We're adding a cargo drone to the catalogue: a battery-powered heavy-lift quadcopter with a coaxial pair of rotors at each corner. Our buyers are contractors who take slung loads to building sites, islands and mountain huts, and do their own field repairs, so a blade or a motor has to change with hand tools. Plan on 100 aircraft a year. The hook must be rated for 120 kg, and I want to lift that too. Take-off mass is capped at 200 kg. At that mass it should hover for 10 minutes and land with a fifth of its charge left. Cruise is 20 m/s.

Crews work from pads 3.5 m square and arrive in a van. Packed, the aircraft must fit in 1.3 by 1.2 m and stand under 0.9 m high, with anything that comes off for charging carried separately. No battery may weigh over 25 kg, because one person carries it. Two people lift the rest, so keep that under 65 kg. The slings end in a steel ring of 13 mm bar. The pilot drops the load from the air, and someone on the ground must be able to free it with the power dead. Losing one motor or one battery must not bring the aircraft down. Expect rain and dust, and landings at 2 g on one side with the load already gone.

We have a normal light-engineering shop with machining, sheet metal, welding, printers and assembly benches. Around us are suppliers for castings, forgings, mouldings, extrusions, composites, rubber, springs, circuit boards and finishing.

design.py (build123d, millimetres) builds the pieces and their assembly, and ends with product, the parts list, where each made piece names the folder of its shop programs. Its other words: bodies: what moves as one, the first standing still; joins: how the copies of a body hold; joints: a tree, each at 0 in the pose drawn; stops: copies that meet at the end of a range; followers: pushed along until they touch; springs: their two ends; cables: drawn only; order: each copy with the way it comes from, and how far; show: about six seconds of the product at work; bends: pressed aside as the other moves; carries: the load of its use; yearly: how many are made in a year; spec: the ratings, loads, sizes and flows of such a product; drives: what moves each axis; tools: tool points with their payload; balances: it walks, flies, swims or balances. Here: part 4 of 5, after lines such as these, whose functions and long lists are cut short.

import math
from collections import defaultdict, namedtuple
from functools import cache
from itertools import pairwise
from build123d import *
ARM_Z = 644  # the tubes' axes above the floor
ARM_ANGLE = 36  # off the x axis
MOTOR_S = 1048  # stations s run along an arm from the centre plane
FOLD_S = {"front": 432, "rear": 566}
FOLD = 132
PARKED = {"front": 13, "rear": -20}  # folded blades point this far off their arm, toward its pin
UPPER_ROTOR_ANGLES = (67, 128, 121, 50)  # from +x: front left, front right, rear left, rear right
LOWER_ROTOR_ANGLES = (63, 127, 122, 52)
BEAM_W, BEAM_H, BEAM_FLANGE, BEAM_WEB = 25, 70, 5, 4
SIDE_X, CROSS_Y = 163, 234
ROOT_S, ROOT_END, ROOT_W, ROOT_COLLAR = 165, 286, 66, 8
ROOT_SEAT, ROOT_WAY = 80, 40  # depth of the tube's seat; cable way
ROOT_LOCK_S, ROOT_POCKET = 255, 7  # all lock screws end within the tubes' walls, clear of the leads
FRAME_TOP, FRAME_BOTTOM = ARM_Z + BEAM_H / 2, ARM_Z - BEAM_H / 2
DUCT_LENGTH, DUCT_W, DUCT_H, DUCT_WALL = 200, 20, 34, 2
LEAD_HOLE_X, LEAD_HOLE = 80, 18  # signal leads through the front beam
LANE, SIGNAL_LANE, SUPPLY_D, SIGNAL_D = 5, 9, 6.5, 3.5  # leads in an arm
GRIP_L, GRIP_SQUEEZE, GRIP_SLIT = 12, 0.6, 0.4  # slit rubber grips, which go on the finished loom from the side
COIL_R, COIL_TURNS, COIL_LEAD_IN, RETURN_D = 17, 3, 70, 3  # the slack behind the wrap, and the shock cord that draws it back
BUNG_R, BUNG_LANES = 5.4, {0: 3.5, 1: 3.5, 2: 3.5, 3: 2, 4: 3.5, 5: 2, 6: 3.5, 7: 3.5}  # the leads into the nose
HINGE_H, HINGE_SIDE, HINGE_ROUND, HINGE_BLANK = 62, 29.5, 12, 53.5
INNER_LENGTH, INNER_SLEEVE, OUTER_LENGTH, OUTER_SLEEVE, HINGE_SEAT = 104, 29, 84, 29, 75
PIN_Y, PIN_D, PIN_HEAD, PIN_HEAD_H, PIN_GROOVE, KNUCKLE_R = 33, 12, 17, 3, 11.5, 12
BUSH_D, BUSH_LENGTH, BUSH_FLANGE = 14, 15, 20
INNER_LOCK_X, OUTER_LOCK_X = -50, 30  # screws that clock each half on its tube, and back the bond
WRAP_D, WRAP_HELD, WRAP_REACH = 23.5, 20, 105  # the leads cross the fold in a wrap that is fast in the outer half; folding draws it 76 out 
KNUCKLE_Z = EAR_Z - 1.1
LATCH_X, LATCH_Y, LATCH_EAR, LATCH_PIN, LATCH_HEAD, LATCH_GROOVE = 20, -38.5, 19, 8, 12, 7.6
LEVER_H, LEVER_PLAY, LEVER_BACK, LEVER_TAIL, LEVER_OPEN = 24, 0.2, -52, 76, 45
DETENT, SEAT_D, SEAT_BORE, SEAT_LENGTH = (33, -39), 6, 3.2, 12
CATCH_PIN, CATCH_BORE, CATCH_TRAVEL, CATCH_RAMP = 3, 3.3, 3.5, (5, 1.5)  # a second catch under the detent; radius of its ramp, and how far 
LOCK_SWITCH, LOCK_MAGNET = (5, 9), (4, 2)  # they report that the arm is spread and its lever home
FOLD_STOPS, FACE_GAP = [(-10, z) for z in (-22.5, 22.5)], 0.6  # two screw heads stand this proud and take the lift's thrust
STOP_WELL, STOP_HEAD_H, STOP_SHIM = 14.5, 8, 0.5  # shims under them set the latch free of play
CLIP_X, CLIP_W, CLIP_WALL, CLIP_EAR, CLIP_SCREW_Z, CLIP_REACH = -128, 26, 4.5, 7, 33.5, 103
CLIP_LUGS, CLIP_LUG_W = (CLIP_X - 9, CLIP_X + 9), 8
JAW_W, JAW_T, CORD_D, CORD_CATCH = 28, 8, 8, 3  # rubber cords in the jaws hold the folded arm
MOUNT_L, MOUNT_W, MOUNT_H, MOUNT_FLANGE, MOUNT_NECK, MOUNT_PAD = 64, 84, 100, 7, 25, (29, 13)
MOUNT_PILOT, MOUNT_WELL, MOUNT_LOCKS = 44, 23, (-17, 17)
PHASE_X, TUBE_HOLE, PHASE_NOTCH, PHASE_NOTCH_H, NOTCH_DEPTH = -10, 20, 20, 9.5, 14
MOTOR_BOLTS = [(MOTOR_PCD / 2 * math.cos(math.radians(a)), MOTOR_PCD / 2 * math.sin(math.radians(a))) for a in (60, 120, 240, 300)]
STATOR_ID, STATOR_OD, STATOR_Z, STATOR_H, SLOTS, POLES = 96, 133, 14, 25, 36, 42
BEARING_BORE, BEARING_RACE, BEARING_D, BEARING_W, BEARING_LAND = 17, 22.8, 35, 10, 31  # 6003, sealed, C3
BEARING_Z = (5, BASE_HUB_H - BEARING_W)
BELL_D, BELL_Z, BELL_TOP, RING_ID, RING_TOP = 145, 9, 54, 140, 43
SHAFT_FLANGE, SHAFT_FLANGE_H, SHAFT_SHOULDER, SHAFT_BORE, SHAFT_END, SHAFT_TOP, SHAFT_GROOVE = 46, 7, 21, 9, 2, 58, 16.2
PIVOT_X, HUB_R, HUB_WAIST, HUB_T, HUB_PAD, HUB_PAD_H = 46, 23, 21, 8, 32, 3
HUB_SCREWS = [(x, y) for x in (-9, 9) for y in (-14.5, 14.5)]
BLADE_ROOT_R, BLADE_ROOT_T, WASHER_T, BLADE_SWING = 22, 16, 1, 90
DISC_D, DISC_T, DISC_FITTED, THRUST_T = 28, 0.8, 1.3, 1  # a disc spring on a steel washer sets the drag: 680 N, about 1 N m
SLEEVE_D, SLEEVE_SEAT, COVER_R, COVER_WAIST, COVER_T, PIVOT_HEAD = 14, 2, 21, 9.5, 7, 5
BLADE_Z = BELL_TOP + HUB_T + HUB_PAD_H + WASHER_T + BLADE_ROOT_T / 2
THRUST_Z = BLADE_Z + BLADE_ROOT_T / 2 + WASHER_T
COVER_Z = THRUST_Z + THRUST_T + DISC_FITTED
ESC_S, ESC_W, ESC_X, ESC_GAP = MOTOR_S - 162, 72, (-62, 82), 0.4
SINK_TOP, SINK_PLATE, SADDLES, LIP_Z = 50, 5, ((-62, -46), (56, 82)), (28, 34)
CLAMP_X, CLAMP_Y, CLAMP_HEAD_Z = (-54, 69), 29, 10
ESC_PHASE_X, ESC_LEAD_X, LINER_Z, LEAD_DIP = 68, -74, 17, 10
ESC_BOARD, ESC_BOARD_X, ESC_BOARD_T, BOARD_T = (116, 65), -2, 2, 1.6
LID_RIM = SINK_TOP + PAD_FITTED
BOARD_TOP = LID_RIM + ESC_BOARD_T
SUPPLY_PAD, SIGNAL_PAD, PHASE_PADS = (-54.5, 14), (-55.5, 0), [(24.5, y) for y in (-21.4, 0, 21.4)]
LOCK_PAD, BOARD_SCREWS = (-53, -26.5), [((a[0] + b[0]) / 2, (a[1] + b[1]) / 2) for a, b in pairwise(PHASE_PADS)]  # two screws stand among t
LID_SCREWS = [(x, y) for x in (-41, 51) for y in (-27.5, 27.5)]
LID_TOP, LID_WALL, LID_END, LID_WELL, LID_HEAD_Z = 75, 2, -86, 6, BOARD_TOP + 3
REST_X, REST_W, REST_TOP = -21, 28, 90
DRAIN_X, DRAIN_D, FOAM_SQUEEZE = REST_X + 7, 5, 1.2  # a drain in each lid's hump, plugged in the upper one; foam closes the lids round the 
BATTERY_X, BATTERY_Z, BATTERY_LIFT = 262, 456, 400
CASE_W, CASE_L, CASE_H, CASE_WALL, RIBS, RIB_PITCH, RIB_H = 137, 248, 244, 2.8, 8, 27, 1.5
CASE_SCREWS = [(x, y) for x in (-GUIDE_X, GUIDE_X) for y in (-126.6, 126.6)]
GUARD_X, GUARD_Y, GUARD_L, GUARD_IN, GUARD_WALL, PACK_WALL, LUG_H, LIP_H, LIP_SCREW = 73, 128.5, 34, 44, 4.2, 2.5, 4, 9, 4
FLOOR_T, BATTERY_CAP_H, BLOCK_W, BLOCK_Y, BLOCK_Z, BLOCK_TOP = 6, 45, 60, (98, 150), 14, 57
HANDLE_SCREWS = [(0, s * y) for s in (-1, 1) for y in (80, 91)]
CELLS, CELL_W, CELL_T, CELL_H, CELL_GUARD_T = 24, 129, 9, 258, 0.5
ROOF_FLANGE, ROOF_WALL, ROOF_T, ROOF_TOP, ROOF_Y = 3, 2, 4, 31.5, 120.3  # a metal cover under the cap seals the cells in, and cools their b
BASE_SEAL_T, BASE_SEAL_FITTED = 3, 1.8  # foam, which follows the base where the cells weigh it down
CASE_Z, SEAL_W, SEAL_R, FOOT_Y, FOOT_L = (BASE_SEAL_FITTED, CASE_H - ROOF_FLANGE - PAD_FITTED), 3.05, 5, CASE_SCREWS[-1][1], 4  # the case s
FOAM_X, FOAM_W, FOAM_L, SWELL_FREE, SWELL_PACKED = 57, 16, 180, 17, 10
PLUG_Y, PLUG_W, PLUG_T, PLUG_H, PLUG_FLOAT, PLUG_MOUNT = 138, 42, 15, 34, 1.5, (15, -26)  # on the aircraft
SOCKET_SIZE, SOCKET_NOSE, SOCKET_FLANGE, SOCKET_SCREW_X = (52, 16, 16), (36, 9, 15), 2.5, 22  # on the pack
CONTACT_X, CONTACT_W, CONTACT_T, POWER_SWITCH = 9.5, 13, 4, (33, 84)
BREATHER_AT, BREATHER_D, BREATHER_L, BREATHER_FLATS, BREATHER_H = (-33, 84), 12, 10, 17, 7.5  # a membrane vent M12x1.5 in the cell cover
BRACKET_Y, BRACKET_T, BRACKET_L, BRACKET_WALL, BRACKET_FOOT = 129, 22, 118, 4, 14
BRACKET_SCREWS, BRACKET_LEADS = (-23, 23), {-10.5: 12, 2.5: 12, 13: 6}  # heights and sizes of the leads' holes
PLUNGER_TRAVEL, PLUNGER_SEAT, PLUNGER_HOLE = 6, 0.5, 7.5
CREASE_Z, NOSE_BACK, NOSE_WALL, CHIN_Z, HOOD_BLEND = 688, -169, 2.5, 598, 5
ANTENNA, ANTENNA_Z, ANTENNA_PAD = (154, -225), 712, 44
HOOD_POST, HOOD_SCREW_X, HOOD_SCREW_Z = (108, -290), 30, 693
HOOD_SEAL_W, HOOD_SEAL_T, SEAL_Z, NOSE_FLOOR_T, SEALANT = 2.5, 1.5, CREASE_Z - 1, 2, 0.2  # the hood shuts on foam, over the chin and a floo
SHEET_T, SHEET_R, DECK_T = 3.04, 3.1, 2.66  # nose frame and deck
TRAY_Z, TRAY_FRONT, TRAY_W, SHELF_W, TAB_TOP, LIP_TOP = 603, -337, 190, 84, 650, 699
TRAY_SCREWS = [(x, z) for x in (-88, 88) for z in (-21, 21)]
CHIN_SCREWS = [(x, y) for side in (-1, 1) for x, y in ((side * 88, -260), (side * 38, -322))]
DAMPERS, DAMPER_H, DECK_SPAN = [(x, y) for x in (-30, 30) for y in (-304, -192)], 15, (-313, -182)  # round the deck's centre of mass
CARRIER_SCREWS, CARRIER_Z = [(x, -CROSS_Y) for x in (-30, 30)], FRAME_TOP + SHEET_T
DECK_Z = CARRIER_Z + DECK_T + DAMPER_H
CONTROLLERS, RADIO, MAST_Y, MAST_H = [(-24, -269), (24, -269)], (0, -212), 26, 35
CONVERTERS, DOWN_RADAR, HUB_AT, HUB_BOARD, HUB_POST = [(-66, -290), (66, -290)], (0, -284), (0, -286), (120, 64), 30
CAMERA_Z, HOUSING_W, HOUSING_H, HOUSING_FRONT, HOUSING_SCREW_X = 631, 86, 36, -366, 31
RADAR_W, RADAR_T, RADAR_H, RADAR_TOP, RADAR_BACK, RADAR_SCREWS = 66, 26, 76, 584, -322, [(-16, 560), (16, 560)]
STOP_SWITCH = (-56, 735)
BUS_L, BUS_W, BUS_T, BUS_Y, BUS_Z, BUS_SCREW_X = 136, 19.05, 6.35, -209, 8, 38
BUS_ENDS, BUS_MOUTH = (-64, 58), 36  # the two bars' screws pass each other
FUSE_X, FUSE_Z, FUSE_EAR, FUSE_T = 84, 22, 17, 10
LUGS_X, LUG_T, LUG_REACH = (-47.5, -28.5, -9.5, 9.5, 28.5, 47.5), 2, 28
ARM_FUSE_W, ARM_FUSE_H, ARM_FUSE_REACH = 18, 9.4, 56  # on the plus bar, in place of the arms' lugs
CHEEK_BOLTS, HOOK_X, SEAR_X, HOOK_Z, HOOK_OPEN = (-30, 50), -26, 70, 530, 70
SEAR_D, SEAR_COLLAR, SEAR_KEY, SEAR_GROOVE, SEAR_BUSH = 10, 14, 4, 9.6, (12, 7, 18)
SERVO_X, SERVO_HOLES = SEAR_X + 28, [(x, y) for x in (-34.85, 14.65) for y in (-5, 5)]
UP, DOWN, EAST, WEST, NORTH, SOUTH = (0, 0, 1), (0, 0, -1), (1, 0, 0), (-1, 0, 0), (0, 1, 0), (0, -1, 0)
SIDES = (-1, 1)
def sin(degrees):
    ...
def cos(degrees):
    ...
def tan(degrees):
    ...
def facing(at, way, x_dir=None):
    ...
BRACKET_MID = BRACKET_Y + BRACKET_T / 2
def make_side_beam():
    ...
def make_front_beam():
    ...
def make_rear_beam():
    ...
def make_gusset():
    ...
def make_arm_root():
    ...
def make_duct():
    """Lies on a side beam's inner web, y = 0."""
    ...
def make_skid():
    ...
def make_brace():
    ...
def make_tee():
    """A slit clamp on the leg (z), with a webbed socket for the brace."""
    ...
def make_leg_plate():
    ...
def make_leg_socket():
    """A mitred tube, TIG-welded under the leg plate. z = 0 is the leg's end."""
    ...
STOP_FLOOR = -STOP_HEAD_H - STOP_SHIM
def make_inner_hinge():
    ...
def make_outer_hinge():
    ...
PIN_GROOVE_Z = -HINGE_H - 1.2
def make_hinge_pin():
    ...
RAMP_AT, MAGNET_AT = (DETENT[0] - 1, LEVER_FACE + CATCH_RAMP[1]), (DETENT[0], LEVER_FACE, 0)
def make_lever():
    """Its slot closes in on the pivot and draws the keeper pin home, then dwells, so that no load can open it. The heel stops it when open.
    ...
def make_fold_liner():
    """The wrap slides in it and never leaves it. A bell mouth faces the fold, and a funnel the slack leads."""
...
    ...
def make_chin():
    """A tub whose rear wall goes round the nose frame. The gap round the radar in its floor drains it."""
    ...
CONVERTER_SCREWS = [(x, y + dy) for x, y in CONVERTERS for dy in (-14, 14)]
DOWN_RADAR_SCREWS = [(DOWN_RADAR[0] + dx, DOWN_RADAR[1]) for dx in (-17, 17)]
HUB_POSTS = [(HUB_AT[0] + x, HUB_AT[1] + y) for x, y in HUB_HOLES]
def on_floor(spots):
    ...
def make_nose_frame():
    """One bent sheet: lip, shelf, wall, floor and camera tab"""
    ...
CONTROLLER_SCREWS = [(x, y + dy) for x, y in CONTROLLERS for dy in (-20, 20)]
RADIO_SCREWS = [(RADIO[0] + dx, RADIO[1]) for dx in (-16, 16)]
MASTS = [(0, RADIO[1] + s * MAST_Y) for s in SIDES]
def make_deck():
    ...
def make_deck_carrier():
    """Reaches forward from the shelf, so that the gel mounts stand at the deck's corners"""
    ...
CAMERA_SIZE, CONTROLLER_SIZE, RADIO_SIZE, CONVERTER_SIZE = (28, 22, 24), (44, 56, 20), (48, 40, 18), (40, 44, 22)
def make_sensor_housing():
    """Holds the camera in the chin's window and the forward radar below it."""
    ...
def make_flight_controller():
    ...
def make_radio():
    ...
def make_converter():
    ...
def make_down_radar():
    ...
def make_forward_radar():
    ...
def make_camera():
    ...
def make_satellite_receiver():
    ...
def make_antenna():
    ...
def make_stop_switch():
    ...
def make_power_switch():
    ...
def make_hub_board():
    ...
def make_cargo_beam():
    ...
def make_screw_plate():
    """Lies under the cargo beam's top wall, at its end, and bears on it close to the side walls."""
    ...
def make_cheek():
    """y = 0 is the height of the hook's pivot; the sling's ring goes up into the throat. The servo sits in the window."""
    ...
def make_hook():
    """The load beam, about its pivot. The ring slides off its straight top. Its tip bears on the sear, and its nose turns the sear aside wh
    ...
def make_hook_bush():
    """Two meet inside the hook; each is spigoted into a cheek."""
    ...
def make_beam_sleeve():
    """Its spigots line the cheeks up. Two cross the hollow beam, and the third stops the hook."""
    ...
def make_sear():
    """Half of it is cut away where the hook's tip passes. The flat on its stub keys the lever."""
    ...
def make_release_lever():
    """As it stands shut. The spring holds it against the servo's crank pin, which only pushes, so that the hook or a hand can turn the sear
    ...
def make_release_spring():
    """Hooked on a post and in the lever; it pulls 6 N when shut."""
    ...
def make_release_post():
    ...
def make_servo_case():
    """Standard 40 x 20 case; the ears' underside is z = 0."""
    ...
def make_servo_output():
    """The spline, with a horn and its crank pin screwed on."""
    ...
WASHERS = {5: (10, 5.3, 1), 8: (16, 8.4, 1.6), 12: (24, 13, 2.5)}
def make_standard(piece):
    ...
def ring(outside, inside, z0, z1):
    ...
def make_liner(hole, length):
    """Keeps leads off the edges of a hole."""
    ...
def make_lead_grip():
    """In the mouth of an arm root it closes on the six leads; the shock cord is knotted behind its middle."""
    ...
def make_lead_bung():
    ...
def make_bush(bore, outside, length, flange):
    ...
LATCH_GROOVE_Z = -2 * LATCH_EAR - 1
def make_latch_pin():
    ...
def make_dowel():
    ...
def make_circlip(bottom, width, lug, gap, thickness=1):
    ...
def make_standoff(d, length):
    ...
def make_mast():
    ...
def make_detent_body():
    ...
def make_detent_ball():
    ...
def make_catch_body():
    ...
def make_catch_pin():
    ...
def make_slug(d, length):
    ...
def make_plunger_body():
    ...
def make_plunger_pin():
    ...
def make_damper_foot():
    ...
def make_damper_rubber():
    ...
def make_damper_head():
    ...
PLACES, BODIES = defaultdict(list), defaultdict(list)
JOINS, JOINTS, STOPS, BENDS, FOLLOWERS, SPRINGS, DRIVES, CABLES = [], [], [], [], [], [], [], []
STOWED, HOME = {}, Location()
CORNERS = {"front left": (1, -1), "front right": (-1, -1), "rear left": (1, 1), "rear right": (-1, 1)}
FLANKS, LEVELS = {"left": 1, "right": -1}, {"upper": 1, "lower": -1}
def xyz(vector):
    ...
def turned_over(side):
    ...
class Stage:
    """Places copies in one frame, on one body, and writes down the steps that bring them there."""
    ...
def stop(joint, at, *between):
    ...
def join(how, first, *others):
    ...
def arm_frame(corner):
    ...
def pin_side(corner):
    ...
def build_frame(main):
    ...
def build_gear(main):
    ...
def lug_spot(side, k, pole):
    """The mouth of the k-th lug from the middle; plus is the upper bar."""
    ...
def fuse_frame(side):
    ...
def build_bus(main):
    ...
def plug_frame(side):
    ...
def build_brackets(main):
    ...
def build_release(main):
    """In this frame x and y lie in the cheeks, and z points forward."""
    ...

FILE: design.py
def build_propeller(rotor, name, level):
    """Returns the values that fold both blades toward the rotor's +y."""
    propeller, top, folded = rotor.aside(), BELL_TOP + HUB_T + HUB_PAD_H, {}
    hub = propeller.one("Blade hub", Pos(0, 0, BELL_TOP))
    propeller.put("Pivot sleeve", [Pos(*at, top - SLEEVE_SEAT) for at in PIVOTS])
    propeller.put("Pivot washer", [Pos(*at, top) for at in PIVOTS])
    blades = []
    for k in range(2):
        moulding = propeller.aside(Rot(0, 0, 180 * k) * Pos(PIVOT_X, 0, BLADE_Z) * turned_over(level), f"{name} blade {k + 1}")
        eye, blade = moulding.one("Blade eye"), moulding.one("Upper blade" if level > 0 else "Lower blade")
        join("overmould", blade, eye)
        propeller.take(moulding.body, moulding, UP, 40)
        blades.append(blade)
    washers = propeller.put("Pivot washer", [Pos(*at, THRUST_Z - WASHER_T) for at in PIVOTS[::-1]])
    propeller.put("Thrust washer", [Pos(*at, THRUST_Z) for at in PIVOTS])
    propeller.put("Pivot spring", [Pos(*at, THRUST_Z + THRUST_T) for at in PIVOTS])
    propeller.one("Clamp cover", Pos(0, 0, COVER_Z))
    propeller.screws("Button screw M8x40", [(*at, BELL_TOP + PIVOT_HEAD) for at in PIVOTS], UP)
    propeller.nuts("Thin nut M8", [(*at, COVER_Z + COVER_T) for at in PIVOTS], UP)
    rotor.take(f"{name} propeller", propeller, UP, 30)
    rotor.screws("Cap screw M5x16", [(*at, BELL_TOP + HUB_T) for at in HUB_SCREWS], DOWN)
    for k, (blade, washer, at) in enumerate(zip(blades, washers, PIVOTS[::-1])):
        joint = f"{name} blade {k + 1}"
        rotor.joint(joint, "hinge", rotor.body, (*at, BLADE_Z), UP, range=[-BLADE_SWING, BLADE_SWING], holds_by=[washer, blade])
        for end in SIDES:
            stop(joint, end * BLADE_SWING, blade, hub)
        folded[joint] = BLADE_SWING * (1 - 2 * k)
    return folded


def build_motor(seat, name, angle):
    """On the mount's face. The rotor stands at the angle to the arm."""
    motor = seat.aside()
    rotor = motor.at(Rot(0, 0, angle), f"{name} rotor")
    base = motor.one("Stator base")
    core, _ = motor.step([motor.copy("Stator core"), motor.copy("Stator winding")], UP, 40)

    def fit_bearing(stage, z):
        return stage.step([motor.copy("Bearing outer ring", Pos(0, 0, z)), rotor.copy("Bearing inner ring", Pos(0, 0, z))], DOWN, z + BEARING_W + 5)

    spindle = rotor.aside()
    shaft, races = spindle.one("Shaft"), [fit_bearing(spindle, BEARING_Z[1])]
    spindle.one("Bearing spacer", Pos(0, 0, BEARING_Z[0] + BEARING_W), DOWN, 35)
    rotor.take(f"{name} spindle", spindle, UP, 45)
    races.append(fit_bearing(motor, BEARING_Z[0]))
    join("snap", rotor.one("Shaft circlip", Pos(0, 0, SHAFT_GROOVE_Z + 0.1), DOWN, 12), shaft)
    bell = rotor.aside()
    cap, magnets = bell.one("Rotor cap"), bell.one("Magnet ring", way=DOWN, travel=10)
    rotor.take(f"{name} bell", bell, UP, 55)
    seat.take(f"{name} motor", motor, UP, 10)
    for side in SIDES:
        seat.screws("Cap screw M6x16", [(x, y, -MOUNT_FLANGE) for x, y in MOTOR_BOLTS if y * side > 0], UP, then=(0, 30 * side, 0))
    join("glue", base, *[outer for outer, inner in races])
    join("press", shaft, *[inner for outer, inner in races])
    join("glue", base, core)
    join("glue", cap, magnets)
    seat.joint(rotor.body, "hinge", seat.body, (0, 0, BELL_TOP), DOWN)
    DRIVES.append({"joint": rotor.body, "by": [core, magnets], "rated": 19, "peak": 40, "speed": 16500, "brake": False})
    return rotor


def build_controllers(arm, tube):
    pair = [arm.at(Pos(ESC_S, 0, 0) * turned_over(level)) for level in LEVELS.values()]
    sinks = [controller.one("Heat sink") for controller in pair]
    join("clamp", tube, *sinks)
    for controller in pair:
        controller.screws("Cap screw M4x20", [(x, CLAMP_Y, CLAMP_HEAD_Z) for x in CLAMP_X], DOWN)
    for controller, sink in zip(pair, sinks):
        join("glue", sink, controller.one("Sink liner", Pos(ESC_PHASE_X, 0, LINER_Z)))
        join("glue", tube, controller.one("Tube liner", Pos(ESC_LEAD_X, 0, LINER_Z)))
        join("glue", sink, controller.one("Lid foam", facing((ESC_X[0], 0, 0), WEST, NORTH), NORTH))
    for controller in pair:
        controller.one("Thermal pad", Pos(0, 0, SINK_TOP))
        join("solder", controller.one("Controller board", Pos(0, 0, LID_RIM)), controller.one("Capacitor bank"))  # and bedded in silicone
        controller.screws("Button screw M3x8", [(*at, BOARD_TOP) for at in BOARD_SCREWS], DOWN, 22)
        lid = controller.one("Controller lid", travel=80)
        controller.screws("Cap screw M3x10", [(*at, LID_HEAD_Z) for at in LID_SCREWS], DOWN, 22)
        if controller is pair[0]:
            join("press", lid, controller.one("Drain plug", Pos(DRAIN_X, 0, REST_TOP), travel=8))


def fit_latch_pin(ear):
    pin = ear.one("Latch pin", travel=45)
    join("snap", ear.one("Latch circlip", Pos(0, 0, LATCH_GROOVE_Z + 0.1), DOWN, 8), pin)
    return pin


def fit_lock_screws(hinge, piece, x):
    for z in SIDES:
        hinge.screws(piece, [(x, 0, z * HINGE_H / 2)], (0, 0, -z))


def build_outer_arm(arm, corner, fold):
    hand, (sx, sy) = pin_side(corner), CORNERS[corner]
    hinge = arm.at(fold * turned_over(hand))
    half = hinge.one("Outer hinge")
    join("glue", half, *[hinge.one("Hinge bush", Pos(0, PIN_Y, z * KNUCKLE_Z) * turned_over(z), (0, 0, z), 18) for z in SIDES])
    keeper = fit_latch_pin(arm.at(fold * Pos(LATCH_X, hand * LATCH_Y, LATCH_EAR)))
    tube = arm.one(f"{corner.split()[0].title()} outer tube", turned_over(hand), EAST, HINGE_SEAT + 5)
    join("glue", tube, arm.one("Tube sleeve", way=EAST, travel=MOTOR_S + MOUNT_L / 2 - STIFFENER_SPAN[0] + 5))
    fit_lock_screws(hinge, "Button screw M5x10", OUTER_LOCK_X)
    join("glue", half, hinge.one("Lock switch", facing((DETENT[0], -HINGE_SIDE, 0), NORTH), SOUTH, 30))
    join("press", half, hinge.one("Wrap collar", facing((0, 0, 0), EAST, SOUTH), WEST, 30))
    mount = arm.at(Pos(MOTOR_S, 0, 0))
    join("glue", tube, half, mount.one("Motor mount", way=EAST, travel=MOUNT_L + 5))
    join("glue", tube, *[mount.at(turned_over(level)).one("Tube liner", Pos(PHASE_X, 0, LINER_Z)) for level in SIDES])
    for y in SIDES:
        mount.screws("Button screw M5x8", [(x, y * MOUNT_PAD[0], 0) for x in MOUNT_LOCKS], (0, -y, 0))
    build_controllers(arm, tube)
    heading, rotors = math.degrees(math.atan2(sy * sin(ARM_ANGLE), sx * cos(ARM_ANGLE))), {}
    for (deck, level), angles in zip(LEVELS.items(), (UPPER_ROTOR_ANGLES, LOWER_ROTOR_ANGLES)):
        angle = level * (angles[list(CORNERS).index(corner)] - heading)
        rotors[deck] = build_motor(mount.at(turned_over(level) * Pos(0, 0, MOUNT_H / 2)), f"{corner} {deck}", angle), angle
    return half, keeper, tube, rotors


def build_arm(main, corner, root):
    end, flank = corner.split()
    hand, fold = pin_side(corner), Pos(FOLD_S[end], 0, 0)
    upright = main.at(arm_frame(corner))
    handed = upright.at(fold * turned_over(hand))
    inner_tube = upright.one(f"{end.title()} inner tube", way=EAST, travel=ROOT_SEAT + 5)
    for t in SIDES:
        upright.screws("Button screw M6x10", [(ROOT_LOCK_S, t * ROOT_W / 2, 0)], (0, -t, 0))
    lined = handed.aside()
    inner_half = lined.one("Inner hinge")
    join("glue", inner_half, lined.one("Fold liner", facing((-FACE_GAP, 0, 0), WEST), WEST, INNER_LENGTH))
    handed.take(f"{corner} inner hinge", lined, EAST, HINGE_SEAT + 5)
    fit_lock_screws(handed, "Button screw M5x8", INNER_LOCK_X)
    handed.nuts("Stop shim", [(STOP_FLOOR, *at) for at in FOLD_STOPS], EAST, 25)
    stop_screws = handed.screws("Cap screw M8x12", [(-STOP_HEAD_H, *at) for at in FOLD_STOPS], WEST, 10)
    clip, strap = handed.one("Stowage clip", CLIP_PLANE.location, NORTH), handed.one("Clip strap", way=SOUTH)
    cords = [handed.at(CLIP_PLANE.location).one("Clip cord", Pos(CORD_X, 0, z * CORD_Z), (0, 0, -z), CORD_D, then=(30, 0, 0)) for z in SIDES]
    handed.screws("Tapping screw 3.5x19", [(x, -CLIP_EAR, z * CLIP_SCREW_Z) for x in CLIP_LUGS for z in SIDES], NORTH)
    join("glue", inner_tube, root, inner_half)
    join("glue", clip, *cords)
    join("clamp", inner_tube, clip, strap)

    arm = upright.aside(body=f"{corner} fold")
    outer_half, keeper, outer_tube, rotors = build_outer_arm(arm, corner, fold)
    upright.take(f"{corner} arm", arm, EAST, 40)
    pin = upright.at(fold * Pos(0, hand * PIN_Y, HINGE_H / 2))
    hinge_pin = pin.one("Hinge pin", travel=HINGE_H + 8)
    join("glue", inner_half, hinge_pin)
    join("snap", pin.one("Pin circlip", Pos(0, 0, PIN_GROOVE_Z + 0.1), DOWN, 10), hinge_pin)
    join("press", root, upright.one("Lead grip", facing((ROOT_S, 0, 0), EAST, NORTH), WEST, GRIP_L + 1))
    pivot, latch = (-LATCH_X, LATCH_Y, 0), f"{corner} lever"
    catch = handed.aside(body=latch)
    lever, seat = catch.one("Lever"), catch.one("Detent seat", Pos(*DETENT, hand * LEVER_H / 2) * turned_over(hand), (0, 0, hand), 15)
    socket = catch.one("Catch seat", Pos(*DETENT, -hand * LEVER_H / 2) * turned_over(-hand), (0, 0, -hand), 15)
    join("glue", lever, seat, socket, catch.one("Lock magnet", facing(MAGNET_AT, SOUTH), NORTH, 10))
    handed.take(latch, catch, SOUTH, 40)
    handed.steps[-1]["turn"] = {"at": handed.point(pivot), "axis": handed.way(DOWN), "angle": LEVER_OPEN / 2}
    fit_latch_pin(upright.at(fold * Pos(-LATCH_X, hand * LATCH_Y, LATCH_EAR)))
    detent = upright.at(fold * Pos(DETENT[0], hand * DETENT[1], LEVER_H / 2 + LEVER_PLAY) * turned_over(-1), arm.body)
    _, ball = detent.step([detent.copy("Detent body"), detent.at(body=f"{corner} detent").copy("Detent ball")], DOWN, 25)
    under = upright.at(fold * Pos(DETENT[0], hand * DETENT[1], -LEVER_H / 2 - LEVER_PLAY) * turned_over(-1), arm.body)
    _, bolt = under.step([under.copy("Catch body"), under.at(body=f"{corner} catch").copy("Catch pin")], UP, 25)

    pulled = {f"{corner} catch": CATCH_TRAVEL}
    stowed = pulled | {latch: LEVER_OPEN}
    if end == "front":
        stowed |= {f"{flank} plunger": PLUNGER_TRAVEL, f"{flank} battery": BATTERY_LIFT}
    for deck, (rotor, angle) in rotors.items():
        stowed |= {rotor.body: (angle - 90 + LEVELS[deck] * hand * PARKED[end]) % 360} | build_propeller(Stage(rotor.frame, rotor.body, main.steps), f"{corner} {deck}", LEVELS[deck])
    STOWED.update(stowed)
    handed.joint(arm.body, "hinge", "frame", (0, PIN_Y, 0), UP, range=[0, FOLD], after=stowed, holds_by=[lever, keeper])
    handed.joint(latch, "hinge", "frame", pivot, DOWN, range=[0, LEVER_OPEN], after=pulled, holds_by=[bolt, socket])
    under.joint(f"{corner} catch", "slide", arm.body, (0, 0, 0), UP, range=[0, CATCH_TRAVEL])
    detent.joint(f"{corner} detent", "slide", arm.body, (0, 0, 0), DOWN, range=[0, 1])
    FOLLOWERS.append({"joint": f"{corner} detent", "between": [ball, seat, lever], "toward": -1})
    BENDS.extend([cord, outer_tube] for cord in cords)
    stop(arm.body, 0, outer_half, stop_screws[0])
    stop(arm.body, FOLD, outer_tube, clip)
    stop(latch, 0, lever, keeper)
    stop(latch, LEVER_OPEN, lever, inner_half)

def build_nose(main):
    floor = TRAY_Z + SHEET_T
    nose = main.aside()
    frame = nose.one("Nose frame")
    nose.one("Down radar", Pos(*DOWN_RADAR, TRAY_Z) * turned_over(-1), DOWN)
    nose.screws("Button screw M3x8", [(*at, floor) for at in DOWN_RADAR_SCREWS], DOWN)
    nose.put("Hub standoff", [Pos(*at, floor) for at in HUB_POSTS], UP, 8)
    main.take("nose frame", nose, SOUTH, 6, (0, 0, 130))
    main.screws("Button screw M4x8", [(x, WALL_Y - SHEET_T, ARM_Z + z) for x, z in TRAY_SCREWS], NORTH)
    main.put("Converter", [Pos(*at, floor) for at in CONVERTERS], UP, 90)
    main.screws("Button screw M3x8", on_floor(CONVERTER_SCREWS), UP)
    main.one("Hub board", Pos(*HUB_AT, floor + HUB_POST), UP, 90)
    main.screws("Button screw M3x6", [(*at, floor + HUB_POST + BOARD_T) for at in HUB_POSTS], DOWN)
    carrier = main.aside(Pos(0, 0, CARRIER_Z))
    plate = carrier.one("Deck carrier")
    for at in DAMPERS:
        carrier.step([carrier.copy(piece, Pos(*at, DECK_T)) for piece in ("Damper foot", "Damper rubber", "Damper head")], UP, 30)
    carrier.nuts("Lock nut M4", [(*at, 0) for at in DAMPERS], DOWN)
    main.take("deck carrier", carrier, UP, 30)
    main.screws("Button screw M4x10", [(*at, CARRIER_Z + DECK_T) for at in CARRIER_SCREWS], DOWN)
    pans = [main.one(piece) for piece in ("Nose floor", "Mirrored nose floor")]
    for pan in pans:
        join("glue", pan, plate, frame)

    deck = main.aside(Pos(0, 0, DECK_Z))
    deck.one("Deck")
    deck.put("Flight controller", [Pos(*at, DECK_T) for at in CONTROLLERS])
    deck.one("Radio", Pos(*RADIO, DECK_T))
    deck.put("Mast", [Pos(*at, DECK_T) for at in MASTS])
    deck.screws("Button screw M3x8", [(*at, 0) for at in CONTROLLER_SCREWS + RADIO_SCREWS + MASTS], UP)
    main.take("avionics", deck, UP, 30)
    deck = main.at(deck.frame * Pos(0, 0, DECK_T))
    deck.screws("Button screw M4x6", [(*at, 0) for at in DAMPERS], DOWN)
    deck.one("Satellite receiver", Pos(*RADIO, MAST_H))
    deck.screws("Button screw M3x10", [(*at, MAST_H + 4) for at in MASTS], DOWN)

    chin = main.one("Chin", way=DOWN, travel=100)
    join("glue", chin, *pans)
    main.screws("Button screw M3x8", [(*at, CHIN_Z) for at in CHIN_SCREWS], UP)
    sensors = main.aside()
    sensors.one("Sensor housing")
    sensors.one("Camera", facing((0, TRAY_FRONT, CAMERA_Z), SOUTH, EAST), NORTH)
    sensors.one("Forward radar", facing((0, RADAR_BACK, RADAR_TOP - RADAR_H / 2), SOUTH, EAST), SOUTH)
    sensors.screws("Button screw M4x12", [(x, RADAR_BACK + 5, z) for x, z in RADAR_SCREWS], SOUTH)
    main.take("sensors", sensors, SOUTH, 60)
    main.screws("Cap screw M4x30", [(s * HOUSING_SCREW_X, TRAY_FRONT - 20, CAMERA_Z) for s in SIDES], NORTH)
    main.nuts("Lock nut M4", [(s * HOUSING_SCREW_X, TRAY_FRONT + SHEET_T, CAMERA_Z) for s in SIDES], NORTH, 10, (0, 0, 130))
    join("glue", chin, main.one("Hood seal", Pos(0, 0, SEAL_Z), travel=80))
    hood = main.aside()
    hood.one("Hood")
    hood.put("Antenna", [Pos(s * ANTENNA[0], ANTENNA[1], ANTENNA_Z) for s in SIDES])
    hood.one("Stop switch", facing(on_back(*STOP_SWITCH), -INTO_HOOD), -INTO_HOOD)
    for spots, way in (([Vector(s * ANTENNA[0], ANTENNA[1], ANTENNA_Z) for s in SIDES], Vector(DOWN)), ([on_back(*STOP_SWITCH)], INTO_HOOD)):
        for piece, depth in (("Washer M12", NOSE_WALL), ("Thin nut M12x1", NOSE_WALL + WASHERS[12][2])):
            hood.nuts(piece, [at + way * depth for at in spots], way, 25)
    main.take("hood", hood, UP, 80)
    main.screws("Button screw M3x6", [on_back(s * HOOD_SCREW_X, HOOD_SCREW_Z - 2) + Vector(0, 0, 2) for s in SIDES], SOUTH)
    main.screws("Tapping screw 3.5x13", [(s * HOOD_POST[0], HOOD_POST[1], CREASE_Z - 4) for s in SIDES], UP)


def build_battery(main, flank, bracket, plunger):
    """On its way down its ramps push the plunger back, until that springs into the cap."""
    name = f"{flank} battery"
    pack = main.aside(Pos(FLANKS[flank] * BATTERY_X, 0, BATTERY_Z), name)
    join("glue", pack.one("Battery base"), pack.one("Base seal", Pos(0, 0, (BASE_SEAL_FITTED - BASE_SEAL_T) / 3)))  # drawn free, so it reaches into both
    walls = pack.one("Battery case")
    for piece, wall in (("Side guard", Vector(CASE_W / 2 - CASE_WALL, 0)), ("End guard", Vector(0, CASE_L / 2 - CASE_WALL))):
        join("glue", walls, *pack.put(piece, [facing(wall * s, wall * -s, UP) for s in SIDES], UP, CELL_H))
    pack.screws("Button screw M4x16", [(*at, 1 - FLOOR_T) for at in CASE_SCREWS], UP)
    stack = pack.aside()
    _, wrap = stack.step([stack.copy("Cell stack"), stack.copy("Cell wrap")], UP, CELL_H)
    join("glue", wrap, *[stack.one("Swell pad", Rot(0, 0, turn), way) for turn, way in ((0, NORTH), (180, SOUTH))])
    pack.take(f"{name} cells", stack, UP, CELL_H)
    pack.one("Pack seal", Pos(0, 0, CASE_Z[1]))
    lid = pack.aside(Pos(0, 0, CASE_H))
    cap = lid.one("Battery cap")
    lid.one("Handle")
    roof = BATTERY_CAP_H - PACK_WALL
    lid.nuts("Washer M5", [(*at, roof) for at in HANDLE_SCREWS], DOWN, 50)
    lid.screws("Button screw M5x10", [(*at, roof - WASHERS[5][2]) for at in HANDLE_SCREWS], UP)
    lid.one("Battery socket", Pos(0, -PLUG_Y, BLOCK_Z), DOWN)
    lid.screws("Tapping screw 2.9x9.5", [(*at, SOCKET_BACK - SOCKET_FLANGE) for at in SOCKET_SCREWS], UP, 32)
    lid.one("Power switch", Pos(*POWER_SWITCH, BATTERY_CAP_H), travel=25)
    lid.nuts("Thin nut M12x1", [(*POWER_SWITCH, roof)], DOWN, 50)
    inner = lid.aside()
    cover = inner.one("Cell cover")
    join("press", cover, *inner.put("Lead grommet", [facing(at, NORTH) for at in LEAD_GROMMETS], NORTH, 8), *inner.nuts("Signal grommet", SIGNAL_GROMMETS, DOWN))
    inner.nuts("Breather", [(*BREATHER_AT, ROOF_TOP)], UP)
    inner.one("Battery manager", Pos(0, 0, BMS_Z), DOWN, 45)
    inner.screws("Button screw M3x6", [(*at, BMS_Z - BOARD_T) for at in BMS_SCREWS], UP)
    join("glue", cover, *inner.put("Cell pad", [Pos(s * FOAM_X, 0, BMS_Z) for s in SIDES], DOWN, 60))
    lid.take(f"{name} cover", inner, DOWN, 50)
    for pole, finish in POLES_OF.items():
        x, z = pole * CONTACT_X, PACK_LEAD_Z
        cable(PACK_LEAD_D, finish, lid.via((x, -65, z), SOUTH), lid.via((x, SOCKET_SIZE[1] / 2 - PLUG_Y, z), SOUTH))
        cable(PACK_LEAD_D, finish, lid.via((2 * x, 104, CELL_H - CASE_H), (0, -1, 0.4)), lid.via((2 * x, 65, z + 1), SOUTH))
    cable(6, "grey pvc", lid.via((0, 104, CELL_H - CASE_H), (0, -1, 0.7)), lid.via((0, 65, BMS_Z - 5), SOUTH))  # the cells' taps and thermistors
    (x, y, z), under = SIGNAL_GROMMETS[0], BMS_Z - 9
    cable(PACK_SIGNAL_D, "grey pvc", lid.via((x, -65, BMS_Z - 2), SOUTH), lid.via((x, y + 9, under), SOUTH), lid.via((x, y, BMS_Z), UP), lid.via((x, y, z), UP), lid.via((x, y - 9, z + 7), SOUTH),
          lid.via((0, -CASE_L / 2, PACK_SIGNAL_Z), SOUTH), lid.via((0, -PLUG_Y, SOCKET_BACK), (0, -1, -1)))
    x, y = POWER_SWITCH
    cable(PACK_SIGNAL_D, "grey pvc", lid.via((x, y, BATTERY_CAP_H - 12), DOWN), lid.via((x, y, BMS_Z), DOWN), lid.via((x, y - 9, under), SOUTH), lid.via((x, 65, BMS_Z - 2), (0, -1, 1)))
    pack.take(f"{name} cap", lid, UP, 40)
    pack.screws("Cap screw M4x20", [(*at, CASE_H + LUG_H) for at in CASE_SCREWS], DOWN, 40)
    for bores, z, lean in ((SKIRT_HOLES, CASE_H, 0.13), (BATTERY_BASE_HOLES, 0, 0.14)):
        for way in (EAST, WEST):
            pack.screws("Button screw M3x6", [b.at + Vector(0, 0, z) + b.way * lean for b in bores if b.way == Vector(way)], way)
    main.take(name, pack, UP, BATTERY_LIFT)
    main.steps[-1]["aside"] = {plunger: [0, -PLUNGER_TRAVEL, 0]}
    pack.joint(name, "slide", "frame", (0, 0, CASE_H), UP, range=[0, BATTERY_LIFT], comes_out=True, after={f"{flank} plunger": PLUNGER_TRAVEL}, holds_by=[plunger, cap])
    stop(name, 0, cap, bracket)


# ================================================================ wiring
POLES_OF = {1: "red silicone", -1: "black silicone"}
HUB_SPOTS = {"front upper": (48.5, 27), "front lower": (28.5, 27), "rear upper": (17.1, 27), "rear lower": (5.7, 27), "controller": (15, 9), "battery": (52, 11), "converter": (52, -6),
             "stop": (50, -27), "radio or receiver": (27.5, -27), "camera or service": (15.7, -27), "radar": (5.3, -27)}
HUB_PLUGS = {(use, side): (side * x, y) for use, (x, y) in HUB_SPOTS.items() for side in SIDES} | {("servo", 1): (28, -15)}
WORLD = Stage()


def cable(d, finish, *through):
    CABLES.append({"d": d, "finish": finish, "through": list(through)})


def from_hub(use, side):
    x, y = HUB_PLUGS[use, side]
    return WORLD.via((HUB_AT[0] + x, HUB_AT[1] + y, TRAY_Z + SHEET_T + HUB_POST + BOARD_T + 4), UP)


def through_front_beam(side, lane):
    """Eight lanes round the hole's wall."""
    x, z = side * (LEAD_HOLE_X + BUNG_R * cos(45 * lane)), ARM_Z + BUNG_R * sin(45 * lane)
    return [WORLD.via((x, y, z), NORTH) for y in (WALL_Y - 6, BEAM_W / 2 - CROSS_Y + 4)]


def along_duct(side, out, z):
    x = side * (SIDE_X - BEAM_W / 2 - out)
    return [WORLD.via((x - side * 26, -DUCT_LENGTH / 2 - 26, ARM_Z + z), (side, 0, 0)), *[WORLD.via((x, y * DUCT_LENGTH / 2, ARM_Z + z), NORTH) for y in SIDES]]


def from_lug(side, k, pole, lane=0):
    """The middle lug of a side is the pack's; the arms' plus leads start behind their fuses."""
    at, clear = lug_spot(side, k, pole) + Vector(lane, 0, 0), (ARM_FUSE_REACH if pole > 0 else BUS_MOUTH) - LUG_REACH
    return [WORLD.via(at + Vector(0, y, 0), NORTH) for y in (clear * (pole > 0 and k != 1), clear + 2)]


def slack_coil(inner, end, y, z):
    """Loose turns between the root's grip and the wrap's end, which pay out as the arm folds."""
    first, angle, steps = ROOT_S + GRIP_L, math.degrees(math.atan2(z, y)), 4 * COIL_TURNS
    rise, opening = (end - first) / (steps + 2), math.hypot(y, z) + 3

    def on_turn(x, a, r, along, outward=0):
        return inner.via((x, r * cos(a), r * sin(a)), (along, outward * cos(a) - sin(a), outward * sin(a) + cos(a)))

    yield inner.via((first, y, z), EAST)
    yield on_turn(first + 1.5 * rise, angle + COIL_LEAD_IN, opening, 0.7, 0.5)
    for k in range(2, steps - 1):
        yield on_turn(first + rise * (k + 1), angle + 90 * k, COIL_R, 4 * rise / (math.tau * COIL_R))
    yield on_turn(end - 1.5 * rise, angle - COIL_LEAD_IN, opening, 0.7, -0.5)
    yield inner.via((end, y, z), EAST)


def along_arm_to(corner, level, y, z, pad):
    """From the bay through root, tubes and fold, and out of the tube into the controller's lid, where one arc lays it on its pad."""
    inner, fold = Stage(arm_frame(corner) * turned_over(level)), FOLD_S[corner.split()[0]]
    outer = inner.at(body=f"{corner} fold")
    controller, lane = outer.at(Pos(ESC_S, 0, 0)), 0.8 * y
    x, landing = ESC_LEAD_X + (-1 if y else 5.5), BOARD_TOP + 3.5
    across = Vector(*pad) - Vector(x, lane)
    return [inner.via((ROOT_S - 25, y, z), EAST), *slack_coil(inner, fold - WRAP_REACH, y, z), inner.via((fold - WRAP_HELD, y, z), EAST), outer.via((fold + WRAP_HELD, y, z), EAST),
            controller.via((x - 22, y, z), EAST), controller.via((x, lane, 27), UP), controller.via((x, lane, landing - across.length * tan(45 - LEAD_DIP / 2)), UP),
            controller.via((*pad, landing), (across.X, across.Y, -across.length * tan(LEAD_DIP)))]


def wire_arm(corner):
    (side, sy), end = CORNERS[corner], corner.split()[0]
    fold = arm_frame(corner) * Pos(FOLD_S[end], 0, 0)
    inner, outer, upper = Stage(fold), Stage(fold, f"{corner} fold"), Stage(arm_frame(corner) * Pos(ESC_S, 0, 0), f"{corner} fold")
    tail, wall, x = inner.via((-WRAP_REACH, 0, 0), EAST), -pin_side(corner), ESC_LEAD_X - 6.5
    cable(WRAP_D, "black sleeving", tail, inner.via((-WRAP_HELD, 0, 0), EAST), outer.via((WRAP_HELD, 0, 0), EAST))  # a spiral guard, tied to the six leads at its tail
    cable(RETURN_D, "black rubber", Stage(arm_frame(corner)).via((ROOT_S, 0, 0), EAST), tail)  # shock cord, a tenth stretched when the arm is spread
    cable(2, "grey pvc", outer.via((DETENT[0], wall * (HINGE_SIDE - LOCK_SWITCH[1]), 0), (0, -wall, 0)), outer.via((DETENT[0] + 14, wall * 14, 0), EAST), upper.via((x - 40, wall * 13, 6), EAST),
          upper.via((x, 0, LINER_Z), UP), upper.via((x, 0, SINK_TOP), UP), upper.via((x + 10, LOCK_PAD[1] / 2, 68), (1, -1, 0)), upper.via((*LOCK_PAD, BOARD_TOP + 4), DOWN))
    for deck, level in LEVELS.items():
        for pole in POLES_OF:
            lug = from_lug(side, 2 if sy < 0 else 0, pole, 3.4 * level)
            bay = [WORLD.via(Vector(lug[1][1]) + Vector(side * 24, 22, -pole * 8), (side, 0, 0))] if sy < 0 else along_duct(side, 9 + 3.5 * level, LANE * pole)
            cable(SUPPLY_D, "black sleeving", *lug, *bay, *along_arm_to(corner, level, LANE * pole, LANE, (SUPPLY_PAD[0], pole * SUPPLY_PAD[1])))
        bay = [] if sy < 0 else along_duct(side, 9, SIGNAL_LANE * level)
        cable(SIGNAL_D, "black pvc", from_hub(f"{end} {deck}", side), *through_front_beam(side, level * (1 if sy < 0 else 2)), *bay, *along_arm_to(corner, level, 0, SIGNAL_LANE, SIGNAL_PAD))
        controller, mount = (Stage(arm_frame(corner) * Pos(s, 0, 0) * turned_over(level), f"{corner} fold") for s in (ESC_S, MOTOR_S))
        for k, pad in enumerate(PHASE_PADS):
            y, top = 5.2 * (k - 1), BOARD_TOP
            cable(5, "black silicone", controller.via((*pad, top + 2.6), (1, 0, 0.3)), controller.via((ESC_PHASE_X - 16, 1.5 * y, top + 9), EAST), controller.via((ESC_PHASE_X, y, top - 7), DOWN), controller.via((ESC_PHASE_X, y, 21), DOWN),
                  controller.via((ESC_PHASE_X + 16, y, 5), EAST), mount.via((PHASE_X - 10, y, 5), EAST), mount.via((PHASE_X + 3, y, 21), UP),
                  mount.via((-24, y, 43), (-1, 0, 0.6)), mount.via((-46, y, MOUNT_H / 2 + 5), (-1, 0, 0.2)), mount.via((-YOKE_R - 5, y, MOUNT_H / 2 + STATOR_Z - 6), (-1, 0, 0.5)))


def wire_flank(side):
    plug, out = Stage(plug_frame(side)), (side, 0, 0)
    heights = [ARM_Z + z for z in BRACKET_LEADS]

    def to_plug(z, x):
        return [*[WORLD.via((side * at, -BRACKET_MID, z), out) for at in (SIDE_X - BEAM_W, BRACKET_X + 20)], plug.via((x, 0, -PLUG_H), UP)]

    for pole, z in zip((side, -side), heights):
        cable(10, POLES_OF[pole], *from_lug(side, 1, pole), WORLD.via((side * 70, 14 * (pole > 0) - BRACKET_MID, ARM_Z + 6 * pole), out), *to_plug(z, pole * CONTACT_X))
        x, y = CONVERTERS[side > 0]
        feed = [WORLD.via((x + side * 8, y + CONVERTER_SIZE[1] / 2, TRAY_Z + 16 + 2 * pole), NORTH), *through_front_beam(side, 3 * pole)]
        if pole > 0:
            fuse = Stage(fuse_frame(side))
            cable(2, POLES_OF[pole], *feed, fuse.via((5, FUSE_T, 0), SOUTH))
            feed = [fuse.via((-5, FUSE_T, 0), NORTH)]
        cable(2, POLES_OF[pole], *feed, WORLD.via((side * 78, BUS_Y + BUS_MOUTH, ARM_Z + 22 * pole), NORTH), WORLD.via((side * 56, BUS_Y + ARM_FUSE_REACH + 16, ARM_Z + 28 * pole), (-side, 0, 0)),
              *[[body, at, xyz(SOUTH)] for body, at, way in from_lug(side, 1, pole, side * 6)[::-1]])
    cable(3.5, "grey pvc", from_hub("battery", side), *through_front_beam(side, 0), *to_plug(heights[2], -18 * side))
    x, y = CONVERTERS[side > 0]
    cable(4, "grey pvc", from_hub("converter", side), WORLD.via((x + side * 2, y - 6, ARM_Z + 14), out), WORLD.via((x + side * 16, y - 12, TRAY_Z + SHEET_T + CONVERTER_SIZE[2]), DOWN))
    cable(2, "red pvc", from_hub("stop", side), WORLD.via((side * 62, -304, DECK_Z), UP), WORLD.via((side * 52, -262, DECK_Z + 27), NORTH), WORLD.via(on_back(*STOP_SWITCH) + INTO_HOOD * 20 + Vector(side * 2, 0, 0), NORTH))
    x, y = CONTROLLERS[side > 0]
    cable(4.5, "grey pvc", from_hub("controller", side), WORLD.via((side * 38, y - 4, CARRIER_Z - 14), out), WORLD.via((side * 62, y, DECK_Z - 4), UP), WORLD.via((x + side * CONTROLLER_SIZE[0] / 2, y, DECK_Z + 12), (-side, 0, 0)))
    stud = Vector(side * (ANTENNA[0] - 5.5), ANTENNA[1], ANTENNA_Z - 15.5)
    cable(2.5, "black pvc", WORLD.via((side * RADIO_SIZE[0] / 2, RADIO[1], DECK_Z + 10), out), WORLD.via(stud + Vector(0, 2, 0), out))
    cable(2.5, "black pvc", WORLD.via((side * 32, RADIO[1], DECK_Z + DECK_T + MAST_H + 5), out), WORLD.via((side * 68, RADIO[1] - 4, DECK_Z + 12), (side, 0, -1)), WORLD.via(stud - Vector(0, 2, 0), out))


def wire_nose():
    via, floor = WORLD.via, TRAY_Z + SHEET_T
    cable(3.5, "black pvc", from_hub("servo", 1), *through_front_beam(1, 4), via((90, -160, FRAME_BOTTOM + 5), NORTH), via((120, -50, FRAME_BOTTOM - 5), (0, 1, -1)),
          via((SERVO_X + 60, -28, HOOK_Z + 16), (0, 1, -1)), via((SERVO_X + 30.3, 4, HOOK_Z), WEST))
    cable(3, "grey pvc", from_hub("radio or receiver", 1), via((56, -290, CARRIER_Z - 12), NORTH), via((56, -250, DECK_Z - 2), (0, 1, 1)), via((RADIO_SIZE[0] / 2, RADIO[1] - 12, DECK_Z + 12), WEST))
    cable(3, "grey pvc", from_hub("radio or receiver", -1), via((-18, -321, DECK_Z - 4), UP), via((-10, -290, DECK_Z + 32), NORTH), via((-10, RADIO[1] - 30, DECK_Z + MAST_H + 8), NORTH))
    cable(2.5, "black pvc", from_hub("camera or service", 1), via((9, -324, CAMERA_Z + 12), DOWN), via((4, TRAY_FRONT, CAMERA_Z + 2), SOUTH))
    cable(2.5, "black pvc", from_hub("radar", 1), via((3, -324, CAMERA_Z + 8), DOWN), via((2, TRAY_FRONT + 4, CAMERA_Z - 12), (0, -1, -0.6)), via((2, TRAY_FRONT - 5, TRAY_Z + 4), DOWN), via((2, TRAY_FRONT - 5, RADAR_TOP), DOWN))
    cable(2.5, "black pvc", from_hub("radar", -1), via((-5, -325, floor + 32), DOWN), via((-5, -326, floor + 14), DOWN), via((-3, -312, floor + 5), NORTH), via((0, DOWN_RADAR[1] - 8, floor + 6), NORTH), via((*DOWN_RADAR, TRAY_Z), DOWN))


def build_all():
    main = Stage()
    roots = build_frame(main)
    build_gear(main)
    latches = build_brackets(main)
    build_bus(main)
    build_release(main)
    for corner in CORNERS:
        build_arm(main, corner, roots[corner])
        wire_arm(corner)
    build_nose(main)
    wire_nose()
    for flank, side in FLANKS.items():
        build_battery(main, flank, *latches[flank])
        wire_flank(side)
    return main.steps


ORDER = build_all()


def copies(name, piece):
    return [place * piece for place in PLACES[name]]


if __name__ == "__main__":
    assembly = Compound(children=[
        *copies("Gusset", make_gusset()),  # Gusset
        *copies("Front beam", make_front_beam()),  # Front beam
        *copies("Liner 18", make_liner(LEAD_HOLE, BEAM_W + SHEET_T)),  # Liner 18
        *copies("Lead bung", make_lead_bung()),  # Lead bung
        *copies("Rear beam", make_rear_beam()),  # Rear beam
        *copies("Side beam", make_side_beam()),  # Side beam
        *copies("Liner 12", make_liner(12, BEAM_W + BRACKET_FOOT)),  # Liner 12
        *copies("Liner 6", make_liner(6, BEAM_W + BRACKET_FOOT)),  # Liner 6
        *copies("Arm root", make_arm_root()),  # Arm root
        *copies("Frame dowel", make_dowel()),  # Frame dowel
        *copies("Skid", make_skid()),  # Skid
        *copies("Tee", make_tee()),  # Tee
        *copies("Leg plate", make_leg_plate()),  # Leg plate
        *copies("Leg socket", make_leg_socket()),  # Leg socket
        *copies("Brace", make_brace()),  # Brace
        *copies("Mirrored bracket", make_mirrored_bracket()),  # Mirrored bracket
        *copies("Battery plug", make_battery_plug()),  # Battery plug
        *copies("Plug rubber", make_plug_rubber()),  # Plug rubber
        *copies("Plug foot", make_plug_foot()),  # Plug foot
        *copies("Plunger pin", make_plunger_pin()),  # Plunger pin
        *copies("Plunger body", make_plunger_body()),  # Plunger body
        *copies("Bracket", make_bracket()),  # Bracket
        *copies("Rear bracket", make_rear_bracket()),  # Rear bracket
        *copies("Mirrored rear bracket", make_mirrored_rear_bracket()),  # Mirrored rear bracket
        *copies("Bus holder", make_bus_holder()),  # Bus holder
        *copies("Bus bar", make_bus_bar()),  # Bus bar
        *copies("Lug", make_lug()),  # Lug
        *copies("Arm fuse", make_arm_fuse()),  # Arm fuse
        *copies("Bus cover", make_bus_cover()),  # Bus cover
        *copies("Fuse holder", make_fuse_holder()),  # Fuse holder
        *copies("Duct", make_duct()),  # Duct
        *copies("Cargo beam", make_cargo_beam()),  # Cargo beam
        *copies("Screw plate", make_screw_plate()),  # Screw plate
        *copies("Cheek", make_cheek()),  # Cheek
        *copies("Beam sleeve", make_beam_sleeve()),  # Beam sleeve
        *copies("Hook bush", make_hook_bush()),  # Hook bush
        *copies("Hook", make_hook()),  # Hook
        *copies("Sear bush", make_bush(SEAR_D, *SEAR_BUSH)),  # Sear bush
        *copies("Release post", make_release_post()),  # Release post
        *copies("Servo case", make_servo_case()),  # Servo case
        *copies("Servo output", make_servo_output()),  # Servo output
        *copies("Sear", make_sear()),  # Sear
        *copies("Release lever", make_release_lever()),  # Release lever
        *copies("Sear circlip", make_circlip(SEAR_GROOVE, 1.8, 3.3, 2.4)),  # Sear circlip
        *copies("Release spring", make_release_spring()),  # Release spring
        *copies("Lead grip", make_lead_grip()),  # Lead grip
        *copies("Front inner tube", make_inner_tube("front")),  # Front inner tube
        *copies("Inner hinge", make_inner_hinge()),  # Inner hinge
        *copies("Stowage clip", make_stowage_clip()),  # Stowage clip
        *copies("Clip strap", make_clip_strap()),  # Clip strap
        *copies("Clip cord", make_clip_cord()),  # Clip cord
        *copies("Outer hinge", make_outer_hinge()),  # Outer hinge
        *copies("Hinge bush", make_bush(PIN_D, BUSH_D, BUSH_LENGTH, BUSH_FLANGE)),  # Hinge bush
        *copies("Fold liner", make_fold_liner()),  # Fold liner
        *copies("Wrap collar", make_wrap_collar()),  # Wrap collar
        *copies("Lock switch", make_slug(*LOCK_SWITCH)),  # Lock switch
        *copies("Stop shim", ring(14, 8.1, 0, STOP_SHIM)),  # Stop shim
        *copies("Latch pin", make_latch_pin()),  # Latch pin
        *copies("Latch circlip", make_circlip(LATCH_GROOVE, 1.5, 3.2, 1.6, 0.8)),  # Latch circlip
        *copies("Front outer tube", make_outer_tube("front")),  # Front outer tube
        *copies("Tube sleeve", make_tube_sleeve()),  # Tube sleeve
        *copies("Motor mount", make_motor_mount()),  # Motor mount
        *copies("Tube liner", make_liner(TUBE_HOLE, MOUNT_H / 2 - MOUNT_WELL - LINER_Z)),  # Tube liner
        *copies("Heat sink", make_heat_sink()),  # Heat sink
        *copies("Sink liner", make_liner(TUBE_HOLE, SINK_TOP - LINER_Z)),  # Sink liner
        *copies("Thermal pad", make_thermal_pad()),  # Thermal pad
        *copies("Controller board", make_controller_board()),  # Controller board
        *copies("Capacitor bank", make_capacitor_bank()),  # Capacitor bank
        *copies("Controller lid", make_controller_lid()),  # Controller lid
        *copies("Lid foam", make_lid_foam()),  # Lid foam
        *copies("Drain plug", make_drain_plug()),  # Drain plug
        *copies("Stator base", make_stator_base()),  # Stator base
        *copies("Bearing outer ring", ring(BEARING_D, BEARING_RACE, 0, BEARING_W)),  # Bearing outer ring
        *copies("Bearing inner ring", ring(BEARING_RACE, BEARING_BORE, 0, BEARING_W)),  # Bearing inner ring
        *copies("Stator core", make_stator_core()),  # Stator core
        *copies("Stator winding", make_stator_winding()),  # Stator winding
        *copies("Shaft", make_shaft()),  # Shaft
        *copies("Bearing spacer", make_bearing_spacer()),  # Bearing spacer
        *copies("Shaft circlip", make_circlip(SHAFT_GROOVE, 2.3, 3.8, 3.3)),  # Shaft circlip

        *copies("Rotor cap", make_rotor_cap()),  # Rotor cap
        *copies("Magnet ring", make_magnet_ring()),  # Magnet ring
        *copies("Hinge pin", make_hinge_pin()),  # Hinge pin
        *copies("Pin circlip", make_circlip(PIN_GROOVE, 1.8, 3.3, 2.6)),  # Pin circlip
        *copies("Lever", make_lever()),  # Lever
        *copies("Detent seat", ring(SEAT_D, SEAT_BORE, -SEAT_LENGTH, 0)),  # Detent seat
        *copies("Detent body", make_detent_body()),  # Detent body
        *copies("Detent ball", make_detent_ball()),  # Detent ball
        *copies("Catch seat", ring(SEAT_D, CATCH_BORE, -SEAT_LENGTH, 0)),  # Catch seat
        *copies("Catch body", make_catch_body()),  # Catch body
        *copies("Catch pin", make_catch_pin()),  # Catch pin
        *copies("Lock magnet", make_slug(*LOCK_MAGNET)),  # Lock magnet
        *copies("Blade hub", make_blade_hub()),  # Blade hub
        *copies("Pivot sleeve", make_pivot_sleeve()),  # Pivot sleeve
        *copies("Pivot washer", ring(HUB_PAD, SLEEVE_D + 0.2, 0, WASHER_T)),  # Pivot washer
        *copies("Thrust washer", ring(HUB_PAD, SLEEVE_D + 0.2, 0, THRUST_T)),  # Thrust washer
        *copies("Pivot spring", make_pivot_spring()),  # Pivot spring
        *copies("Blade eye", make_blade_eye()),  # Blade eye
        *copies("Upper blade", make_upper_blade()),  # Upper blade
        *copies("Clamp cover", make_clamp_cover()),  # Clamp cover
        *copies("Lower blade", make_lower_blade()),  # Lower blade
        *copies("Rear inner tube", make_inner_tube("rear")),  # Rear inner tube
        *copies("Rear outer tube", make_outer_tube("rear")),  # Rear outer tube
        *copies("Nose frame", make_nose_frame()),  # Nose frame
        *copies("Down radar", make_down_radar()),  # Down radar
        *copies("Hub standoff", make_standoff(3, HUB_POST)),  # Hub standoff
        *copies("Hub board", make_hub_board()),  # Hub board
        *copies("Damper foot", make_damper_foot()),  # Damper foot
        *copies("Damper rubber", make_damper_rubber()),  # Damper rubber
        *copies("Damper head", make_damper_head()),  # Damper head
        *copies("Converter", make_converter()),  # Converter
        *copies("Deck carrier", make_deck_carrier()),  # Deck carrier
        *copies("Deck", make_deck()),  # Deck
        *copies("Flight controller", make_flight_controller()),  # Flight controller
        *copies("Radio", make_radio()),  # Radio
        *copies("Mast", make_mast()),  # Mast
        *copies("Satellite receiver", make_satellite_receiver()),  # Satellite receiver
        *copies("Chin", make_chin()),  # Chin
        *copies("Nose floor", make_nose_floor()),  # Nose floor
        *copies("Mirrored nose floor", make_mirrored_nose_floor()),  # Mirrored nose floor
        *copies("Hood seal", make_hood_seal()),  # Hood seal
        *copies("Sensor housing", make_sensor_housing()),  # Sensor housing
        *copies("Camera", make_camera()),  # Camera
        *copies("Forward radar", make_forward_radar()),  # Forward radar
        *copies("Hood", make_hood()),  # Hood
        *copies("Antenna", make_antenna()),  # Antenna
        *copies("Stop switch", make_stop_switch()),  # Stop switch
        *copies("Battery base", make_battery_base()),  # Battery base
        *copies("Battery case", make_battery_case()),  # Battery case
        *copies("Base seal", make_base_seal()),  # Base seal
        *copies("Pack seal", make_pack_seal()),  # Pack seal
        *copies("Cell cover", make_cell_cover()),  # Cell cover
        *copies("Lead grommet", make_grommet(PACK_LEAD_D, ROOF_WALL)),  # Lead grommet
        *copies("Signal grommet", make_grommet(PACK_SIGNAL_D, ROOF_T)),  # Signal grommet
        *copies("Breather", make_breather()),  # Breather
        *copies("Side guard", make_side_guard()),  # Side guard
        *copies("End guard", make_end_guard()),  # End guard
        *copies("Cell stack", make_cell_stack()),  # Cell stack
        *copies("Cell wrap", make_cell_wrap()),  # Cell wrap
        *copies("Battery cap", make_battery_cap()),  # Battery cap
        *copies("Battery manager", make_battery_manager()),  # Battery manager
        *copies("Handle", make_handle()),  # Handle
        *copies("Cell pad", make_cell_pad()),  # Cell pad
        *copies("Swell pad", make_swell_pad()),  # Swell pad
        *copies("Battery socket", make_battery_socket()),  # Battery socket
        *copies("Power switch", make_power_switch()),  # Power switch
        *copies("Button screw M3x6", make_standard("Button screw M3x6")),  # Button screw M3x6
        *copies("Button screw M3x8", make_standard("Button screw M3x8")),  # Button screw M3x8
        *copies("Button screw M3x10", make_standard("Button screw M3x10")),  # Button screw M3x10
        *copies("Button screw M4x6", make_standard("Button screw M4x6")),  # Button screw M4x6
        *copies("Button screw M4x8", make_standard("Button screw M4x8")),  # Button screw M4x8
        *copies("Button screw M4x10", make_standard("Button screw M4x10")),  # Button screw M4x10
        *copies("Button screw M4x12", make_standard("Button screw M4x12")),  # Button screw M4x12
        *copies("Button screw M4x16", make_standard("Button screw M4x16")),  # Button screw M4x16
        *copies("Button screw M5x10", make_standard("Button screw M5x10")),  # Button screw M5x10
        *copies("Button screw M5x8", make_standard("Button screw M5x8")),  # Button screw M5x8
        *copies("Button screw M5x16", make_standard("Button screw M5x16")),  # Button screw M5x16
        *copies("Button screw M6x10", make_standard("Button screw M6x10")),  # Button screw M6x10
        *copies("Button screw M8x40", make_standard("Button screw M8x40")),  # Button screw M8x40
        *copies("Cap screw M3x10", make_standard("Cap screw M3x10")),  # Cap screw M3x10
        *copies("Cap screw M4x20", make_standard("Cap screw M4x20")),  # Cap screw M4x20
        *copies("Cap screw M4x30", make_standard("Cap screw M4x30")),  # Cap screw M4x30
        *copies("Cap screw M4x35", make_standard("Cap screw M4x35")),  # Cap screw M4x35
        *copies("Cap screw M5x10", make_standard("Cap screw M5x10")),  # Cap screw M5x10
        *copies("Cap screw M5x16", make_standard("Cap screw M5x16")),  # Cap screw M5x16
        *copies("Cap screw M5x45", make_standard("Cap screw M5x45")),  # Cap screw M5x45
        *copies("Cap screw M5x90", make_standard("Cap screw M5x90")),  # Cap screw M5x90
        *copies("Cap screw M6x16", make_standard("Cap screw M6x16")),  # Cap screw M6x16
        *copies("Cap screw M8x12", make_standard("Cap screw M8x12")),  # Cap screw M8x12
        *copies("Cap screw M8x50", make_standard("Cap screw M8x50")),  # Cap screw M8x50
        *copies("Lock nut M4", make_standard("Lock nut M4")),  # Lock nut M4
        *copies("Lock nut M5", make_standard("Lock nut M5")),  # Lock nut M5
        *copies("Lock nut M8", make_standard("Lock nut M8")),  # Lock nut M8
        *copies("Tapping screw 2.9x9.5", make_standard("Tapping screw 2.9x9.5")),  # Tapping screw 2.9x9.5
        *copies("Tapping screw 3.5x13", make_standard("Tapping screw 3.5x13")),  # Tapping screw 3.5x13
        *copies("Tapping screw 3.5x16", make_standard("Tapping screw 3.5x16")),  # Tapping screw 3.5x16
        *copies("Tapping screw 3.5x19", make_standard("Tapping screw 3.5x19")),  # Tapping screw 3.5x19
        *copies("Thin nut M8", make_standard("Thin nut M8")),  # Thin nut M8
        *copies("Thin nut M12x1", make_standard("Thin nut M12x1")),  # Thin nut M12x1
        *copies("Washer M5", make_standard("Washer M5")),  # Washer M5
        *copies("Washer M8", make_standard("Washer M8")),  # Washer M8
        *copies("Washer M12", make_standard("Washer M12")),  # Washer M12
    ])
